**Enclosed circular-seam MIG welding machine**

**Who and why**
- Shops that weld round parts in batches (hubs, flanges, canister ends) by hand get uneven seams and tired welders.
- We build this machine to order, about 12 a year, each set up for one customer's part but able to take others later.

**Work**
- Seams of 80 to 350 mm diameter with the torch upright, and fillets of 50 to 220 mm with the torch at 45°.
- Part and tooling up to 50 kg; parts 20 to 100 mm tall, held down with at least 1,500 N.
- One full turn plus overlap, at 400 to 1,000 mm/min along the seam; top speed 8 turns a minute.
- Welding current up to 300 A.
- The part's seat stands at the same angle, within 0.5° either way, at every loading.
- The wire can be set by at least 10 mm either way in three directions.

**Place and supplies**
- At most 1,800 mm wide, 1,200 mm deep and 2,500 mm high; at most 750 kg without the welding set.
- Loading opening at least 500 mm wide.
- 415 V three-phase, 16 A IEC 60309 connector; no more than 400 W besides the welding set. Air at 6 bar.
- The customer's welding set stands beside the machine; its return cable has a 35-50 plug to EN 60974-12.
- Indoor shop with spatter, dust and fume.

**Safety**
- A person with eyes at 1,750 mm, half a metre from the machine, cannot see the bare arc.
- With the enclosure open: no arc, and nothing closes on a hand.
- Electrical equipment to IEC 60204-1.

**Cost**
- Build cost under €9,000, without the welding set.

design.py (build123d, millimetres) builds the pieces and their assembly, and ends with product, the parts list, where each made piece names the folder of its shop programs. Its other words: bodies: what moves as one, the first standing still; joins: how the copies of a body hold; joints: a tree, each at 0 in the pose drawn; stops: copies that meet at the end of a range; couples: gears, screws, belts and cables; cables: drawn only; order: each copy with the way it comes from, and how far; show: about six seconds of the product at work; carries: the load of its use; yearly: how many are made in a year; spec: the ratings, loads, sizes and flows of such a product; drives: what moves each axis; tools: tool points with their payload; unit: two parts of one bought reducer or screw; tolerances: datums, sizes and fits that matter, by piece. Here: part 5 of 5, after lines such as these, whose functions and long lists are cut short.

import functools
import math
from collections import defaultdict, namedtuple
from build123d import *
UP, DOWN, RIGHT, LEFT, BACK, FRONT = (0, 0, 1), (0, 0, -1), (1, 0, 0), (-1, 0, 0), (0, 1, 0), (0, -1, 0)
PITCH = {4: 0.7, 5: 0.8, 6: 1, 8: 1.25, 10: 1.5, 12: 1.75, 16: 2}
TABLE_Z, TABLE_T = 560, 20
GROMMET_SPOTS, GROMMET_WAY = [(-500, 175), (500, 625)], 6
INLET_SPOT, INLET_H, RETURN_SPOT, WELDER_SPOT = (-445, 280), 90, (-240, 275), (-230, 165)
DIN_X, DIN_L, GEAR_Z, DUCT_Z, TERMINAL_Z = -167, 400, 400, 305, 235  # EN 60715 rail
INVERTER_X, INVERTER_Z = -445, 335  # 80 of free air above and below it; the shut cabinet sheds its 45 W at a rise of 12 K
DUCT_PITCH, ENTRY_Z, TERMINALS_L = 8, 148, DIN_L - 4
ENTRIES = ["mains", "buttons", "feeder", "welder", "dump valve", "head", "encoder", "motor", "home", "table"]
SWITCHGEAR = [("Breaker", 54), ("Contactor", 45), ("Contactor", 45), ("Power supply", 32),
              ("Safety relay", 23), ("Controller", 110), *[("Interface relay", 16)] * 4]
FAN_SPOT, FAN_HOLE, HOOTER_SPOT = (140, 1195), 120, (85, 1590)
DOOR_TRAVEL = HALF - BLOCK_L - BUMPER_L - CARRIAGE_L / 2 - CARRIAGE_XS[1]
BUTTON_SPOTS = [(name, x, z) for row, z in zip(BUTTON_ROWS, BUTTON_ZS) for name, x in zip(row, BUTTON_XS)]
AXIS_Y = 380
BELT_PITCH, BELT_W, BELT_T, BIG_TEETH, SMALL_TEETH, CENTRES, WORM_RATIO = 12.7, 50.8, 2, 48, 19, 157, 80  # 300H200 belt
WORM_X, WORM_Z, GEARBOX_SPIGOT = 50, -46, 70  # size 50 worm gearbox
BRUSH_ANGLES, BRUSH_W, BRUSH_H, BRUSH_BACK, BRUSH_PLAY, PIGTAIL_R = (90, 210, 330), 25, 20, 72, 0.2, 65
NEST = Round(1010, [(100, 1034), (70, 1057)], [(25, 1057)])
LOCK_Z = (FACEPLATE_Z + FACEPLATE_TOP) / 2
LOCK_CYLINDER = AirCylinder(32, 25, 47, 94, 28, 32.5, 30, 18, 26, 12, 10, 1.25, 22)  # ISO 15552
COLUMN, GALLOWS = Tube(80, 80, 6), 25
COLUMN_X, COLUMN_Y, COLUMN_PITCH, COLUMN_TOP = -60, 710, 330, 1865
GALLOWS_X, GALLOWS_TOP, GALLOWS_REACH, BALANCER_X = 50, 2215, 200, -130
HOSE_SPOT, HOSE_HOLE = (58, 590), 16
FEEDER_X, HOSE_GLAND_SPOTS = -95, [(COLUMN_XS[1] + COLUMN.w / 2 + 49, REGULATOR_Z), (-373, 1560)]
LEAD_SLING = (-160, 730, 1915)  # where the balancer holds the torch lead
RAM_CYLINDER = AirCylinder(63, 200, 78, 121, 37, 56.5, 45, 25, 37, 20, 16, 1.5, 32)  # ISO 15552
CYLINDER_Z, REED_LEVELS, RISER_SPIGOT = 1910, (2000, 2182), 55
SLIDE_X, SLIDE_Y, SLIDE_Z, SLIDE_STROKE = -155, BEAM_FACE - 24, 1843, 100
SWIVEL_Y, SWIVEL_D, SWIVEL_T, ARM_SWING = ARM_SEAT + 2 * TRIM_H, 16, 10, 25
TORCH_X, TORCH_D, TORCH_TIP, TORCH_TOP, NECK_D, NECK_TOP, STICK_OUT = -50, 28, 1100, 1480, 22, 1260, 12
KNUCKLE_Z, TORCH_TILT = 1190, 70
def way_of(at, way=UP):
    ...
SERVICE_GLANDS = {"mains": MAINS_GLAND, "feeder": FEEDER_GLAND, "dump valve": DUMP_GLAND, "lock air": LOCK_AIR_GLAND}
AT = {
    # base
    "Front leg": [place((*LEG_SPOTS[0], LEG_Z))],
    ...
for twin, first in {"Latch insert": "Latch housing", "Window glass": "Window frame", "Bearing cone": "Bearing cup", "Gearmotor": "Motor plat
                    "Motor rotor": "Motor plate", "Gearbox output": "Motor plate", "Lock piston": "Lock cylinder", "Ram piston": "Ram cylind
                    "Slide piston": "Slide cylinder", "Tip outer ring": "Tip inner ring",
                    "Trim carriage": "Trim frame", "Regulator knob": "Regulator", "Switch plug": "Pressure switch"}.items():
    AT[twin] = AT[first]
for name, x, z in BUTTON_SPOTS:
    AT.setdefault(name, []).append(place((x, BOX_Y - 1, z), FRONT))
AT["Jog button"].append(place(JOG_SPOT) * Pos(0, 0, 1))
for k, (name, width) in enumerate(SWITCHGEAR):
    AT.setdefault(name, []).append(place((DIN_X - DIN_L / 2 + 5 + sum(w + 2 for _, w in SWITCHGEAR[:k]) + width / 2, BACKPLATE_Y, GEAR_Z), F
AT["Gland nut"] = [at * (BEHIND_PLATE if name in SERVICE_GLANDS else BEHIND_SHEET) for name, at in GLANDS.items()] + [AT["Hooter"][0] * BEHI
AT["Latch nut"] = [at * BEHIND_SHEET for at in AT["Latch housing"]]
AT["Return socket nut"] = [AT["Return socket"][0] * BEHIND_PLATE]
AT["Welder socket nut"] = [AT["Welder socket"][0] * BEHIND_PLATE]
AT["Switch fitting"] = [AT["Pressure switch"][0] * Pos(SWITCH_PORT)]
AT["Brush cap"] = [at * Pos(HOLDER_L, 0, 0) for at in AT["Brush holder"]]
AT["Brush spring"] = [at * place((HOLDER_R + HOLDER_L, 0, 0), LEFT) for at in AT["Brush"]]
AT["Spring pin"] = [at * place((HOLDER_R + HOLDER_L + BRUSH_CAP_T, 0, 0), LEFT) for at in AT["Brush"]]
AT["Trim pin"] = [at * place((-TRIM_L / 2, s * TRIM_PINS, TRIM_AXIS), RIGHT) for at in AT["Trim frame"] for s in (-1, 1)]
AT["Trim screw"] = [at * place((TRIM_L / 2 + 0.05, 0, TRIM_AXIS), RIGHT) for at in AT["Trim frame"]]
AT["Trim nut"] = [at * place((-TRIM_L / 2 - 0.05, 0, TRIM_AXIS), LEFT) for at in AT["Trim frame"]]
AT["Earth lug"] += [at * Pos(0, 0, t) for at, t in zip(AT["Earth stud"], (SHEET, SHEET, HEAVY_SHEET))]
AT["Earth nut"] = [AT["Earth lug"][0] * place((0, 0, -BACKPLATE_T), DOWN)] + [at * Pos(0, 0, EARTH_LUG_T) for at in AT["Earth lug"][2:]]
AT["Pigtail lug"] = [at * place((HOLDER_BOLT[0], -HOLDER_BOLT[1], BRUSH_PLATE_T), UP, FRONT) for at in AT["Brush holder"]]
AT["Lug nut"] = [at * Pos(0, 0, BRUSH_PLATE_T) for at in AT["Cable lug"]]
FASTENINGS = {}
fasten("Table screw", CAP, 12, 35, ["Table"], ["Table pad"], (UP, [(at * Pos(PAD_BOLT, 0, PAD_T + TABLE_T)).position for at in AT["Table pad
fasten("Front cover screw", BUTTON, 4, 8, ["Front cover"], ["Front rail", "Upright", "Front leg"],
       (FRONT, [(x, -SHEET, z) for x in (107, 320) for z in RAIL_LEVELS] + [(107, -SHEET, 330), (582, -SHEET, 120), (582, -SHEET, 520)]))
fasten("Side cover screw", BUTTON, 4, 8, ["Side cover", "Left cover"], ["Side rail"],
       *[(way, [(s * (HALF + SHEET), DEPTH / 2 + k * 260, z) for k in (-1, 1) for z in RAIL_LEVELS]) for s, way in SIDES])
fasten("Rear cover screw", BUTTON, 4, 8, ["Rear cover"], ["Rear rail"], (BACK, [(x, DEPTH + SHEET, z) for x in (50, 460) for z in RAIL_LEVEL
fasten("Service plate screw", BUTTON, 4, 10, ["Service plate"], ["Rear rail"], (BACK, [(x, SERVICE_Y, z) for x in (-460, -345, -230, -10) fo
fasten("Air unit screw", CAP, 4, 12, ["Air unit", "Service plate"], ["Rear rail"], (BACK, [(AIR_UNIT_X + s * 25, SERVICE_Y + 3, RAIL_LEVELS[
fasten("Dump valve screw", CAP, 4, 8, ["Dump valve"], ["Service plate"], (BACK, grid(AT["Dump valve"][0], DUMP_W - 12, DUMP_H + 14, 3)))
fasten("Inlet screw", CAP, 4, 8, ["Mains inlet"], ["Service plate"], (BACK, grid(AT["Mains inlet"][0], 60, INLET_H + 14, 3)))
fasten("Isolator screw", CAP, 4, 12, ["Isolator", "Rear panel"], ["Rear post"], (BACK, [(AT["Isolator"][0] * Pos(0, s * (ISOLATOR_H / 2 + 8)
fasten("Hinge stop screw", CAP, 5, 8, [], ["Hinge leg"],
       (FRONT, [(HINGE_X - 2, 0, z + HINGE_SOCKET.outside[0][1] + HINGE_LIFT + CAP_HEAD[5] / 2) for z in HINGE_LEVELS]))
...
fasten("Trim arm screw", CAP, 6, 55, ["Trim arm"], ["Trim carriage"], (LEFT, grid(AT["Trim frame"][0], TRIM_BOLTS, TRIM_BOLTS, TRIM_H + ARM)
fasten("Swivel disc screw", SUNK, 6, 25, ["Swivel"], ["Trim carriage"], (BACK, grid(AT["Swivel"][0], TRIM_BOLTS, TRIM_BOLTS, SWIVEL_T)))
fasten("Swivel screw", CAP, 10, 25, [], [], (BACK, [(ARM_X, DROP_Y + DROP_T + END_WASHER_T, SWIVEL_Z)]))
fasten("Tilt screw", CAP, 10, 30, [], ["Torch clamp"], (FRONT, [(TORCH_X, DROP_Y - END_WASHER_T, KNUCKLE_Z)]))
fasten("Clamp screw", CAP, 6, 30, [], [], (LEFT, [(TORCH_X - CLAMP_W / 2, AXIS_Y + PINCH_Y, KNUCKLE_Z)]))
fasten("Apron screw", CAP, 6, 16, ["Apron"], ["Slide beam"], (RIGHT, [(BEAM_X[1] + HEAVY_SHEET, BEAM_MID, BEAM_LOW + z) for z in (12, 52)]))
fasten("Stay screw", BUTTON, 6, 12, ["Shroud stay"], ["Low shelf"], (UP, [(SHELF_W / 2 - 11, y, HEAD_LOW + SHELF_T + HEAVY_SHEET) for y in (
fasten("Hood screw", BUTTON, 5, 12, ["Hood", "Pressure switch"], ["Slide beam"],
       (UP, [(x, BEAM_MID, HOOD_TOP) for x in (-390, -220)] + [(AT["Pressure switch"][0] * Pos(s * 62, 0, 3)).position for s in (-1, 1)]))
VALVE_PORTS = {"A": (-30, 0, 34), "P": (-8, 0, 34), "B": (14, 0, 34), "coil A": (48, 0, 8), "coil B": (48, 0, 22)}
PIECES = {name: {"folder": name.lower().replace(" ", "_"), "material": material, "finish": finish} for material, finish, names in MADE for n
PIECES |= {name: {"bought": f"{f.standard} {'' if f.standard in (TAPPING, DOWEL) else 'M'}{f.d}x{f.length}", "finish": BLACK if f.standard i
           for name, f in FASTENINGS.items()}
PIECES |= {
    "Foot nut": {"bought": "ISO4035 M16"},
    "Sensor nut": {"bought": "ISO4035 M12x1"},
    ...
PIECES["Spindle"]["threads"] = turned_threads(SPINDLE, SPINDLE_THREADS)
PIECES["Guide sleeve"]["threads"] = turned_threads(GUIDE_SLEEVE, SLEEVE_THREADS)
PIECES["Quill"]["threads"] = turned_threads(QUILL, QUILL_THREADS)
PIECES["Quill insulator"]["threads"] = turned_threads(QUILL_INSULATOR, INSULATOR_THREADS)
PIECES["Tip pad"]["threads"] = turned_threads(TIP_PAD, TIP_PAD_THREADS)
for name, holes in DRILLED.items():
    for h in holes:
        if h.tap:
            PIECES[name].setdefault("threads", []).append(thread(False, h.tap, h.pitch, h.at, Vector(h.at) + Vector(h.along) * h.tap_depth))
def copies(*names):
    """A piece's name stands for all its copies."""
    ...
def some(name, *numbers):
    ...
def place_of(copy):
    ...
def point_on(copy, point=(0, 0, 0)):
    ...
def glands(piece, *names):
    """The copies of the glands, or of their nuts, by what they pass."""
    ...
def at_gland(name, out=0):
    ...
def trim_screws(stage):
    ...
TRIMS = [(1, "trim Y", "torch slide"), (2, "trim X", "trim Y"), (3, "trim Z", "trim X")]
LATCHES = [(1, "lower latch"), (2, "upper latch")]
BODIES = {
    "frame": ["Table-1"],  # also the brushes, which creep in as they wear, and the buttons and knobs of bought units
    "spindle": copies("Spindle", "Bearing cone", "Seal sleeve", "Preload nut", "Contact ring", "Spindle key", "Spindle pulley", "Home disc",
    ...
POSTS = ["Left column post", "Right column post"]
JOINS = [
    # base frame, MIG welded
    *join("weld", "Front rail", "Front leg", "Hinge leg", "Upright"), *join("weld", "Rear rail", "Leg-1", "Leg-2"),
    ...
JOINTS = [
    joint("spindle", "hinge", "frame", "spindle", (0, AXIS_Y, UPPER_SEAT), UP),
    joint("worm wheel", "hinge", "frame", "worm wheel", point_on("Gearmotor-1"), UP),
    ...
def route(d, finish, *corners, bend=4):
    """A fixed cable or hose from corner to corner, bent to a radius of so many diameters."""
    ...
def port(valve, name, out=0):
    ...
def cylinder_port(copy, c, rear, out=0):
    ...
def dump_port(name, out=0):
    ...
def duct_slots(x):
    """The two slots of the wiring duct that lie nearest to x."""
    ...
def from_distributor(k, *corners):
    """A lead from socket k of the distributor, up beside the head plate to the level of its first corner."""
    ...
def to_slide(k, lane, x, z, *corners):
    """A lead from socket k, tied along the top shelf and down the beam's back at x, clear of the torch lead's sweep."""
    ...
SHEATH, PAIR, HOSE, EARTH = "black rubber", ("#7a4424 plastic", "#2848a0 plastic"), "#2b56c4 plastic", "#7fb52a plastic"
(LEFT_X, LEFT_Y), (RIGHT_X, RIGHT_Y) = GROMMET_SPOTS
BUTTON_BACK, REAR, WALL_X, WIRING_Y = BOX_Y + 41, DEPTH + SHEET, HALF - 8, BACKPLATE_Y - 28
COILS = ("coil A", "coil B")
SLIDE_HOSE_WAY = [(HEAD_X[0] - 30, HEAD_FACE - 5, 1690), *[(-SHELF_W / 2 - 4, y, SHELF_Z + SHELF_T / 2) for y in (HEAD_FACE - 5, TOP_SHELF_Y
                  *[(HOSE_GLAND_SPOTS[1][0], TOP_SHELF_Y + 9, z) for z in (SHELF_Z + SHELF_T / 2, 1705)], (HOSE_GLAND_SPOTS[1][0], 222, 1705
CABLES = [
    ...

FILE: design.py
    # from the table's distributor: lock valve, lock switches, fan, buzzer, door switch
    *[route(4, SHEATH, point_on("Distributor-2", (-12, 8, VALVE_PORTS[coil][2])), port(3, coil, 20), port(3, coil)) for coil in COILS],
    *[route(4, SHEATH, point_on("Distributor-2", (8 * k + 8, -25, 14)), point_on("Distributor-2", (8 * k + 8, -45, 14)), *corners) for k, corners in enumerate((
        [(RIGHT_X + 10, AXIS_Y, LOCK_Z - 15), point_on("Lock cylinder-1", (15, 0, LOCK_CYLINDER.length + LOCK_CYLINDER.stroke))],
        [(535, 400, 640), (WALL_X, 260, 700), (WALL_X, 260, FAN_SPOT[1]), (WALL_X, FAN_SPOT[0] + FAN_HOLE / 2, FAN_SPOT[1])],
        [(541, 400, 640), (WALL_X, 266, 700), (WALL_X, 266, 1480), (555, *HOOTER_SPOT), point_on("Hooter-1", (0, 0, -20))],
        [(547, 400, 640), (WALL_X, 272, 700), (WALL_X, 272, 1560), (554, 200, 1620), point_on("Door switch-1", (110, 0, 20)), point_on("Door switch-1", (13, 0, 20))]))],
    # cabinet wiring, through the slots of the duct, and earths
    *[route(2.5, finish, (x, WIRING_Y, GEAR_Z - 45), (x, WIRING_Y, TERMINAL_Z + 23))
      for copy in copies(*dict(SWITCHGEAR)) for x, finish in zip(duct_slots(point_on(copy)[0]), PAIR)],
    *[route(2.5, finish, (x, WIRING_Y, point_on("Inverter-1", (0, -49, 0))[2]), (x, WIRING_Y, TERMINAL_Z + z), (DIN_X - TERMINALS_L / 2, WIRING_Y, TERMINAL_Z + z))
      for x, z, finish in zip(duct_slots(INVERTER_X), (8, 16), PAIR)],
    route(2.5, EARTH, point_on("Terminal strip-1", (-TERMINALS_L / 2, 0, 16)), point_on("Earth lug-1", (26, 0, 3)), point_on("Earth lug-1", (16, 0, 3))),
    route(2.5, EARTH, point_on("Gearmotor-1", (WORM_X - 100, 125, WORM_Z)), point_on("Earth lug-2", (45, 8, 30)), point_on("Earth lug-2", (26, 0, 3)),
          point_on("Earth lug-2", (16, 0, 3))),
    route(2.5, EARTH, point_on("Terminal strip-1", (-TERMINALS_L / 2, -14, 28)), point_on("Earth lug-3", (30, 0, 40)), point_on("Earth lug-3", (30, 0, 3)),
          point_on("Earth lug-3", (16, 0, 3))),
    {"d": 2.5, "finish": EARTH, "through": [["frame", list(point_on("Terminal strip-1", (-TERMINALS_L / 2, -6, 28))), list(LEFT)],
                                            ["frame", [-470, 95, 220], list(FRONT)], ["frame", [-450, 15, 275], [0, -0.9, 0.45]],
                                            ["cabinet door", list(point_on("Earth lug-4", (16, 0, 3))), list(DOWN)]]},
    route(2.5, EARTH, at_gland("mains", -30), point_on("Earth lug-5", (28, 0, 3)), point_on("Earth lug-5", (16, 0, 3))),
    # head: hold-down valve, reed switches, pressure switch, torch valve, slide switches
    *[from_distributor(k, port(1, coil, 32), port(1, coil)) for k, coil in zip((0, 6), COILS)],
    *[from_distributor(k + 1, (132, 560, 1874), (80, 400, 1874), (60, 352, 1915), (46, 352, z - 40), (32, 346, z - 8)) for k, z in enumerate(REED_LEVELS)],
    from_distributor(3, (138, 560, 1876), (100, 370, 1876), point_on("Switch plug-1", (75, 35, 27)), point_on("Switch plug-1", (75, 15, 27))),
    *[to_slide(k, lane, x, z, (x, port(2, coil)[1], z), (x, *port(2, coil)[1:]), port(2, coil))
      for coil, (k, lane, x, z) in zip(COILS, ((4, 2, -294, 1722), (7, 1, -286, 1716)))],
    to_slide(5, 0, -270, 1730, (-270, SLIDE_Y, 1730), (-270, SLIDE_Y, SLIDE_Z - 56)),
    # welding circuit
    route(13, SHEATH, *[point_on("Cable lug-1", (0, y, -9)) for y in (44, 110)], (RETURN_SPOT[0], 560, 330), *[point_on("Return socket-1", (0, 0, z)) for z in (-130, -48)]),
    *[route(5, "copper", point_on(brush, (PIGTAIL_R, 0, BRUSH_H / 2)), point_on(brush, (PIGTAIL_R, 0, 36)), point_on(brush, (116, -26, 32)),
            *[point_on(lug, (x, y, 4.5)) for x, y in ((46, 40), (46, 0), (21, 0))], bend=3.2) for brush, lug in zip(copies("Brush"), copies("Pigtail lug"))],
    # the torch lead, 1.2 m long; its bow beside the head is the slack for the tilted and withdrawn torch
    {"d": 18, "finish": SHEATH, "through": [["torch", [TORCH_X, AXIS_Y, TORCH_TOP], list(UP)], ["torch slide", [-150, 355, 1660], [-0.8, -0.1, 0.55]],
                                            ["frame", [-285, 615, 1910], [0.65, 0.75, 0.2]], ["frame", list(LEAD_SLING), [0.65, 0.75, -0.1]],
                                            ["frame", list(point_on("Wire feeder-1", (0, 130, 35))), list(DOWN)]]},
    # the balancer's cord and its safety rope
    route(2, "steel", point_on("Spring balancer-1", (40, -50, 22)), Vector(LEAD_SLING) + Vector(0, 0, 9)),
    route(5, "#d8d4c8 plastic", point_on("Spring balancer-1", (58, 0, 20)), (GALLOWS_X + 18, COLUMN_Y - 18, GALLOWS_TOP - GALLOWS / 2), (98, COLUMN_Y, 2100),
          (GALLOWS_X + GALLOWS / 2 + 2.5, COLUMN_Y, 1920), bend=10),
    # air
    route(8, HOSE, dump_port("ram"), dump_port("ram", 140), (HOSE_GLAND_SPOTS[0][0], REAR + 62, 1000), at_gland("ram air", 62), point_on("Regulator-1", (49, 24, 0))),
    route(8, "#8c8a5a plastic", point_on("Regulator-1", (49, 0, -28)), point_on("Regulator-1", (49, 0, -85)), (112, 620, 1215), (*HOSE_SPOT, 1380), (*HOSE_SPOT, 1890),
          (30, 608, 1950), port(1, "P", 51), port(1, "P"), bend=3.2),
    route(10, HOSE, port(1, "B"), port(1, "B", 15), cylinder_port("Ram cylinder-1", RAM_CYLINDER, True, 30), cylinder_port("Ram cylinder-1", RAM_CYLINDER, True)),
    route(10, HOSE, port(1, "A"), port(1, "A", 40), cylinder_port("Ram cylinder-1", RAM_CYLINDER, False, 25), cylinder_port("Ram cylinder-1", RAM_CYLINDER, False), bend=3.2),
    route(4, HOSE, *[point_on("Switch fitting-1", (0, 0, z)) for z in (32, 50)], (-58, 400, 2040), (-58, 428, 2212), (-9.3, 428, 2212)),  # teed off the cap's port
    route(6, HOSE, dump_port("slide"), dump_port("slide", 220), (HOSE_GLAND_SPOTS[1][0], REAR + 15, 1100), at_gland("slide air", 55),
          at_gland("slide air", -70), *SLIDE_HOSE_WAY, port(2, "P", 39), port(2, "P")),
    *[route(6, HOSE, port(2, name), port(2, name, out + 26), point_on("Slide cylinder-1", (-36 - out, 0, z)), point_on("Slide cylinder-1", (-36, 0, z)))
      for name, z, out in (("A", -125, 30), ("B", -13, 45))],
    route(6, HOSE, dump_port("lock"), dump_port("lock", 30), at_gland("lock air", 55), at_gland("lock air", -160), (60, RIGHT_Y + GROMMET_WAY, 450),
          (RIGHT_X, RIGHT_Y + GROMMET_WAY, 450), (RIGHT_X, RIGHT_Y + GROMMET_WAY, TABLE_Z + 62), port(3, "P", 28), port(3, "P")),
    *[route(6, SHEATH, port(3, name), port(3, name, 30), cylinder_port("Lock cylinder-1", LOCK_CYLINDER, rear, 40), cylinder_port("Lock cylinder-1", LOCK_CYLINDER, rear))
      for name, rear in (("A", False), ("B", True))],
]


def put(way, travel, *names):
    return {"put": copies(*names), "from": list(way), "travel": travel}


def first(*names):
    return {"put": copies(*names)}


def along_axes(travel, *names, back=False):
    """Copies that go in along their own z axes: a step for each direction."""
    by_way = defaultdict(list)
    for copy in copies(*names):
        by_way[way_of(place_of(copy), DOWN if back else UP)].append(copy)
    return [put(way, travel, *batch) for way, batch in by_way.items()]


def drive_in(*names):
    return along_axes(FASTENINGS[copies(names[0])[0].rpartition("-")[0]].length + 2, *names)


def group(name, way, travel, *steps):
    return [{"group": name, "steps": list(steps)}, {"put": ["@" + name], "from": list(way), "travel": travel}]


def trim_stage(k):
    out, knob = way_of(AT["Trim frame"][k - 1]), way_of(AT["Trim screw"][k - 1])
    return [put(out, 40, f"Trim frame-{k}"), *drive_in(*trim_screws(k)), put(out, 40, f"Trim carriage-{k}"),
            put(knob, 110, *some("Trim pin", 2 * k - 1, 2 * k)), put(knob, 120, f"Trim screw-{k}"), *along_axes(15, f"Trim nut-{k}"), *drive_in(f"Trim lock screw-{k}")]


def brush_set(k):
    out = way_of(AT["Brush"][k - 1], RIGHT)
    return [put(out, 75, f"Brush-{k}"), put(out, 45, f"Brush spring-{k}"), *group(f"brush cap {k}", out, 35, first(f"Brush cap-{k}"), put(out, 20, f"Spring pin-{k}")),
            *drive_in(*some("Brush cap screw", 2 * k - 1, 2 * k)),
            *[{"put": [copy], "path": [[0, 0, 22], [150 * v for v in out]]} for copy in (f"Pigtail lug-{k}", f"Holder screw-{k + 3}")]]


UNDER_SPINDLE = [[0, 0, -165], [-700, 0, 0]]
ORDER = [
    # base
    first("Hinge leg"), put(RIGHT, 50, "Front rail"), put(RIGHT, 50, "Front leg"), put(FRONT, 80, "Upright"), put(BACK, 50, "Side rail", "Cross rail"),
    put(BACK, 50, "Rear rail"), put(BACK, 120, "Leg-1", "Leg-2"), put(DOWN, 40, "Foot plate", "Floor pan"), put(UP, 30, "Table pad", "Motor pillar"),
    *group("cabinet", FRONT, 200, first("Cabinet"), put(BACK, 20, "Standoff", "Earth stud-1"), put(FRONT, 20, "Latch keeper")), put(FRONT, 30, "Hinge pin"),
    *[step for k in range(1, 5) for step in group(f"foot {k}", DOWN, 70, first(f"Levelling foot-{k}"), put(UP, 70, f"Foot nut-{k}"))],
    put(UP, 50, "Table"), *drive_in("Table screw"), put(UP, 30, "Eye bolt"), *along_axes(30, "Grommet"),
    # spindle and drive
    put(UP, 30, "Insulating ring"),
    # the spindle is pressed into the upper cone against a tube under its inner ring; all below it slides on
    *group("spindle unit", UP, 350, first("Spindle housing"), put(DOWN, 50, "Bearing cup-2"), put(UP, 50, "Bearing cup-1", "Bearing cone-1"), put(UP, 20, "Lip seal-1"),
           put(UP, 350, "Spindle"), put(DOWN, 190, "Bearing cone-2"), put(DOWN, 170, "Lip seal-2"), put(DOWN, 170, "Seal sleeve"),
           put(DOWN, 155, "Preload nut-1"), put(DOWN, 145, "Preload nut-2"), put(DOWN, 135, "Contact ring"), *drive_in("Ring set screw")),
    put(UP, 30, "Insulating bush"), put(UP, 20, "Housing washer"), *drive_in("Housing screw"), {"put": copies("Stand-off insulator"), "path": UNDER_SPINDLE},
    *group("brush gear", DOWN, 135, first("Brush plate"), put(DOWN, 30, "Brush holder", "Cable lug"), *drive_in(*some("Holder screw", 1, 2, 3)), *drive_in("Lug screw"),
           put(UP, 20, "Lug nut")),
    {"put": copies("Brush plate screw"), "path": UNDER_SPINDLE}, *[step for k in (1, 2, 3) for step in brush_set(k)],
    put(RIGHT, 15, "Spindle key"), put(DOWN, 95, "Spindle pulley"), put(DOWN, 30, "Home disc"), put(DOWN, 30, "Pulley nut"),
    {"group": "drive", "steps": [first("Gearmotor", "Motor rotor", "Gearbox output"), put(UP, 105, "Motor plate"), *drive_in("Gearbox screw"), put(RIGHT, 15, "Motor key"),
                                 put(DOWN, 100, "Earth lug-2"), put(DOWN, 100, "Earth screw-2"), put(UP, 75, "Motor pulley"), put(UP, 10, "End washer-1"), *drive_in("Pulley screw")]},
    {"put": ["@drive"], "path": [[0, 0, 1], [10, 0, 0], [0, 560, 0]]},
    put(UP, 10, "Plate washer"), *drive_in("Motor plate screw"), {"put": ["Belt-1"], "in_place": "wound"},  # slipped on slack, then tensioned by the plate
    put(LEFT, 18, "Sensor nut-1"), *group("home sensor", DOWN, 40, first("Home sensor"), put(UP, 40, "Sensor nut-2")),

    *drive_in("Faceplate dowel"), *group("faceplate", UP, 60, first("Faceplate"), put(DOWN, 20, "Spatter skirt"), *drive_in("Skirt screw")), *drive_in("Faceplate screw"),
    *group("fixture", UP, 30, first("Stool foot"), put(UP, 30, "Stool cheek"), put(UP, 130, "Stool rib"), put(UP, 30, "Stool top"), put(UP, 30, "Fixture stem"),
           put(DOWN, 10, "End washer-4"), *drive_in("Stem screw"), put(DOWN, 30, "Centring plug")),
    *drive_in("Fixture screw"), put(UP, 90, "Fixture nest"), put(RIGHT, 30, "Thumb screw"),
    *group("index lock", UP, 80, first("Lock base"), put(UP, 20, "Lock bracket"), put(RIGHT, 60, "Lock cylinder", "Lock piston"), *drive_in("Lock cylinder screw"),
           put(LEFT, 30, "Lock rod nut"), put(LEFT, 30, "Lock pin"), put(LEFT, 130, "Lock guide"), *drive_in("Lock guide screw")),
    *drive_in("Lock base screw"), put(UP, 80, "Lock cover"), *drive_in("Lock cover screw"), put(UP, 20, "Valve-3"), *drive_in(*some("Valve screw", 5, 6)),
    put(FRONT, 100, "Datum plate"), *drive_in("Datum screw"), *group("gauge stand", UP, 30, first("Gauge foot"), put(UP, 20, "Gauge post")), *drive_in("Gauge screw"),
    # column, head and hold-down
    *group("column", UP, 60, first("Column foot"), put(UP, 30, *POSTS), put(FRONT, 100, "Column crossbar"), put(FRONT, 50, "Column gusset", "Head pad"),
           put(UP, 20, "Column cap", "Gallows pole"), put(LEFT, 20, "Gallows arm")),
    *drive_in("Column screw"), *drive_in("Column dowel"),  # column and head are shimmed until the tip is over the spindle, and only then reamed and dowelled
    *group("head", FRONT, 50, first("Head plate"), put(FRONT, 30, "Head web"), put(UP, 30, "Top shelf"), put(DOWN, 30, "Low shelf")),
    *drive_in("Head screw"), *drive_in("Head dowel"), put(UP, 20, "Cylinder riser"), put(UP, 80, "Ram cylinder", "Ram piston"), *drive_in("Cylinder screw"),
    put(UP, 30, "Hose grommet"), put(DOWN, 40, "Ram rod nut"), put(DOWN, 40, "Rod coupling"),
    *group("ram", FRONT, 170, first("Ram plate"), put(DOWN, 40, "Guide sleeve"), *along_axes(40, "Guide bush", back=True), put(UP, 20, "Sleeve nut"),
           put(DOWN, 25, "Quill insulator")),
    put(UP, 440, "Guide rod"), put(DOWN, 10, "End washer-2", "End washer-3"), *drive_in("Rod screw"), *drive_in("Coupling screw"),
    *group("quill", DOWN, 45, first("Quill"), put(DOWN, 20, "Tip circlip"), put(DOWN, 20, "Tip inner ring", "Tip outer ring"), put(DOWN, 10, "Tip washer"),
           *drive_in("Tip screw"), put(DOWN, 30, "Tip cup"), put(DOWN, 20, "Tip pad")),  # the circlip waits on the neck and is seated after the cup
    put(FRONT, 30, "Reed switch", "Spring balancer"), *drive_in("Balancer screw"), put(DOWN, 30, "Distributor-1"), put(UP, 30, "Distributor-2"), *drive_in("Distributor screw"),
    put(RIGHT, 20, "Regulator", "Regulator knob"), *drive_in("Regulator screw"),
    # torch slide
    put(FRONT, 30, "Slide beam"), *drive_in("Beam screw"), put(FRONT, 30, "Slide cylinder", "Slide piston"), *drive_in("Slide screw"),
    *along_axes(20, "Valve-1", "Valve-2"), *drive_in(*some("Valve screw", 1, 2, 3, 4)),
    *group("trim", FRONT, 220, first("Hanger"), *trim_stage(1), put(LEFT, 20, "Trim arm"), *drive_in("Trim arm screw"), *trim_stage(2), *trim_stage(3),
           *group("swivel", BACK, 20, first("Swivel"), put(FRONT, 30, "Swivel stop pin")), *drive_in("Swivel disc screw"),
           put(BACK, 30, "Drop arm"), put(BACK, 10, "Swivel washer-1"), *drive_in("Swivel screw"),
           *group("torch holder", BACK, 30, first("Torch clamp"), put(FRONT, 20, "Tilt stop pin"), put(UP, 50, "Torch sleeve"), put(UP, 140, "Torch"), *drive_in("Clamp screw")),
           put(FRONT, 10, "Swivel washer-2"), *drive_in("Tilt screw")),
    *drive_in("Hanger screw"), put(FRONT, 50, "Stop block"), *drive_in("Stop block screw"), *group("slide stop", RIGHT, 40, first("Stop bolt"), put(LEFT, 45, "Stop nut")),
    *group("shroud", FRONT, 360, first("Apron"), put(FRONT, 70, "Torch shroud"), put(BACK, 70, "Shroud stay")), *drive_in("Apron screw"), *drive_in("Stay screw"),
    put(FRONT, 170, "Hood"), put(UP, 20, "Pressure switch"), *drive_in("Hood screw"), put(RIGHT, 20, "Switch plug"), put(UP, 20, "Switch fitting"),
    # guard, door and button box
    *group("guard", UP, 1700, first("Sill"), put(LEFT, 30, "Left front post"), put(RIGHT, 30, "Right front post"), put(FRONT, 60, "Header"),
           put(BACK, 30, "Guard side rail"), put(BACK, 30, "Rear post"), put(BACK, 60, "Guard rear rail"), put(UP, 50, "Guard tab")),
    *drive_in("Guard screw"), put(FRONT, 40, "Door jamb"), *drive_in("Jamb screw"), put(LEFT, 20, "Door switch", "Door magnet"), *drive_in("Door switch screw"),
    put(LEFT, 20, "Left panel"), put(RIGHT, 20, "Right panel"), *drive_in("Side panel screw"), put(RIGHT, 50, "Fume fan", "Hooter"), *drive_in("Fan screw"), put(LEFT, 20, "Cable clip"),
    put(LEFT, 20, *glands("Gland", "conduit"), "Box spacer"), put(LEFT, 20, "Button box"), put(BACK, 120, "Box stiffener"), *drive_in("Box screw"),
    put(DOWN, 20, *glands("Gland", "box")), *along_axes(25, *glands("Gland nut", "box", "conduit"), copies("Gland nut")[-1]),
    *along_axes(10, "Red legend plate", "Blue legend plate"), *along_axes(50, *dict.fromkeys(name for name, _, _ in BUTTON_SPOTS), "Potentiometer"),
    *along_axes(50, "Button nut", "Potentiometer nut"), put(BACK, 30, "Box lid"), *drive_in("Lid screw"),
    *group("back wall", BACK, 30, first("Rear panel"), put(BACK, 20, *glands("Gland", "ram air", "slide air")), put(FRONT, 20, *glands("Gland nut", "ram air", "slide air"))),
    *drive_in("Rear panel screw"), put(BACK, 20, "Wire feeder"), *drive_in("Feeder screw"), put(BACK, 20, "Isolator"), *drive_in("Isolator screw"),
    put(FRONT, 20, "Front panel", "Sill strip"), *drive_in("Front panel screw"), put(FRONT, 20, "Rail block", "Painted rail block"), *drive_in("Rail block screw"),
    put(FRONT, 60, "Door bumper"), put(FRONT, 60, "Door carriage"), put(RIGHT, 1260, "Door rail"), *drive_in("Rail set screw"),
    *group("door leaf", FRONT, 60, first("Door"), put(BACK, 50, "Door lap strip", "Window frame"), put(BACK, 20, "Window glass"), put(BACK, 20, "Window gasket"),
           put(BACK, 20, "Window retainer"), *drive_in("Window screw")),
    *drive_in("Door screw"),
    # controls and covers
    put(BACK, 15, *copies("Gland")[:len(ENTRIES)]), put(FRONT, 15, *copies("Gland nut")[:len(ENTRIES)]),
    *group("backplate", FRONT, 170, first("Backplate"), put(FRONT, 20, "Earth lug-1"), *drive_in("Earth screw-1"), put(BACK, 20, "Earth nut-1")),
    *drive_in("Backplate screw"), put(FRONT, 170, "DIN rail", "Wiring duct", "Inverter"), *drive_in("Switchgear screw"),
    put(FRONT, 170, *dict(SWITCHGEAR), "Terminal strip", "Earth lug-3"), put(FRONT, 170, "Earth nut-2"),
    {"group": "cabinet leaf", "steps": [first("Cabinet door"), put(LEFT, 20, "Hinge socket"), put(FRONT, 20, "Earth stud-2"), put(BACK, 20, "Earth lug-4"),
                                        put(BACK, 20, "Earth nut-3"), *[put(FRONT, 35, f"Latch housing-{k}", f"Latch insert-{k}") for k, _ in LATCHES],
                                        put(BACK, 30, "Latch nut"), put(BACK, 10, "Latch cam"), *drive_in("Cam screw")]},
    {"put": ["@cabinet leaf"], "path": [[0, 0, 15], [0, -60, 0]]}, *drive_in("Hinge stop screw"),
    *group("services", BACK, 60, first("Service plate"), put(BACK, 20, "Earth stud-3"), put(FRONT, 20, "Earth lug-5"), put(FRONT, 20, "Earth nut-4"),
           put(BACK, 55, *glands("Gland", *SERVICE_GLANDS), "Return socket", "Welder socket", "Mains inlet"),
           put(FRONT, 55, *glands("Gland nut", *SERVICE_GLANDS), "Return socket nut", "Welder socket nut"), *drive_in("Inlet screw")),
    *drive_in("Service plate screw"), put(BACK, 20, "Air unit"), *drive_in("Air unit screw"), put(RIGHT, 20, "Dump valve"), *drive_in("Dump valve screw"),
    put(BACK, 20, "Rear cover"), *drive_in("Rear cover screw"), *along_axes(40, "Side cover", "Left cover"), *drive_in("Side cover screw"),
    put(FRONT, 20, "Front cover"), *drive_in("Front cover screw"),
]

product = {
    "name": "Enclosed circular-seam MIG welding machine",
    "yearly": 12,
    "pieces": PIECES,
    "bodies": BODIES,
    "joins": JOINS,
    "joints": JOINTS,
    "stops": [
        {"joint": "door", "at": 0, "between": ["Door carriage-1", "Door bumper-1"]},
        {"joint": "door", "at": DOOR_TRAVEL, "between": ["Door carriage-3", "Door bumper-3"]},
        *[{"joint": "torch reach", "at": at, "between": ["Drop arm-1", pin]} for at, pin in zip((0, ARM_SWING), copies("Swivel stop pin"))],
        *[{"joint": "torch angle", "at": at, "between": ["Tilt stop pin-1", "Drop arm-1"]} for at in (0, TORCH_TILT)],
        {"joint": "torch approach", "at": 0, "between": ["Hanger-1", "Stop bolt-1"]},
    ],
    "couples": [
        {"follows": "worm wheel", "drive": "spindle", "between": ["Motor pulley-1", "Spindle pulley-1"], "belt": "Belt-1"},
        {"follows": "rotor", "drive": "worm wheel", "ratio": WORM_RATIO, "between": ["Motor rotor-1", "Gearbox output-1"], "unit": True},
        *[{"follows": name, "drive": f"{name} knob", "ratio": -PITCH[8] / 360, "between": [f"Trim carriage-{k}", f"Trim screw-{k}"]} for k, name, _ in TRIMS],
    ],
    "drives": [
        # peak: the motor's 1.23 N m, at which the inverter limits it, x 80 x 48 / 19, at 0.52 for the worm and 0.95 for the belt. That is 1240 N on a belt good for 1330.
        # rated: half of it, for the worm's heat; 8 rpm at 58 Hz
        {"joint": "spindle", "by": ["Gearmotor-1", "Motor rotor-1"], "rated": 60, "peak": 120, "speed": 48},
        # cylinders at 6 bar: rated on the rod's side less friction, peak on the full bore
        {"joint": "hold-down", "by": ["Ram cylinder-1", "Ram piston-1"], "rated": 1500, "peak": 1870, "speed": 150},
        {"joint": "torch approach", "by": ["Slide cylinder-1", "Slide piston-1"], "rated": 330, "peak": 480, "speed": 100},
        {"joint": "index lock", "by": ["Lock cylinder-1", "Lock piston-1"], "rated": 370, "peak": 480, "speed": 100},
    ],
    "tools": [{"on": "Fixture nest-1", "at": [0, AXIS_Y, NEST.outside[-1][1]], "payload_kg": 50},
              {"on": "Torch-1", "at": [TORCH_X, AXIS_Y, TORCH_TIP], "payload_kg": 1}],
    "carries": [{"on": ["Fixture nest-1"], "newtons": 2360}],  # 50 kg and the clamp
    # pin holes that are reamed through both pieces, which then stay a pair
    "tolerances": {"together": [["Table", "Column foot"], ["Head pad", "Head plate"], ["Spindle", "Faceplate"], ["Trim frame", "Trim carriage"]]},
    "cables": CABLES,
    "order": ORDER,
    "show": [  # the motions only: at work the lock pin goes in, and ram and torch withdraw, before the door is opened for loading
        {"move": {"torch approach": -SLIDE_STROKE, "spindle": -120}, "seconds": 1},
        {"move": {"spindle": 0}, "seconds": 0.7},
        {"move": {"door": DOOR_TRAVEL}, "seconds": 0.6},
        {"move": {"index lock": LOCK_CYLINDER.stroke}, "seconds": 0.3},
        {"move": {"hold-down": RAM_CYLINDER.stroke, "index lock": 0, "torch approach": 0}, "seconds": 1.3},
        {"move": {"spindle": 370, "tip": 370}, "seconds": 0.6, "steady": True},
        {"move": {"door": 0}, "seconds": 0.7},
        {"move": {"torch approach": -SLIDE_STROKE, "hold-down": 0}, "seconds": 1.4},
    ],
    "spec": {"grams": 630000, "volts": 415, "watts": 400},
}
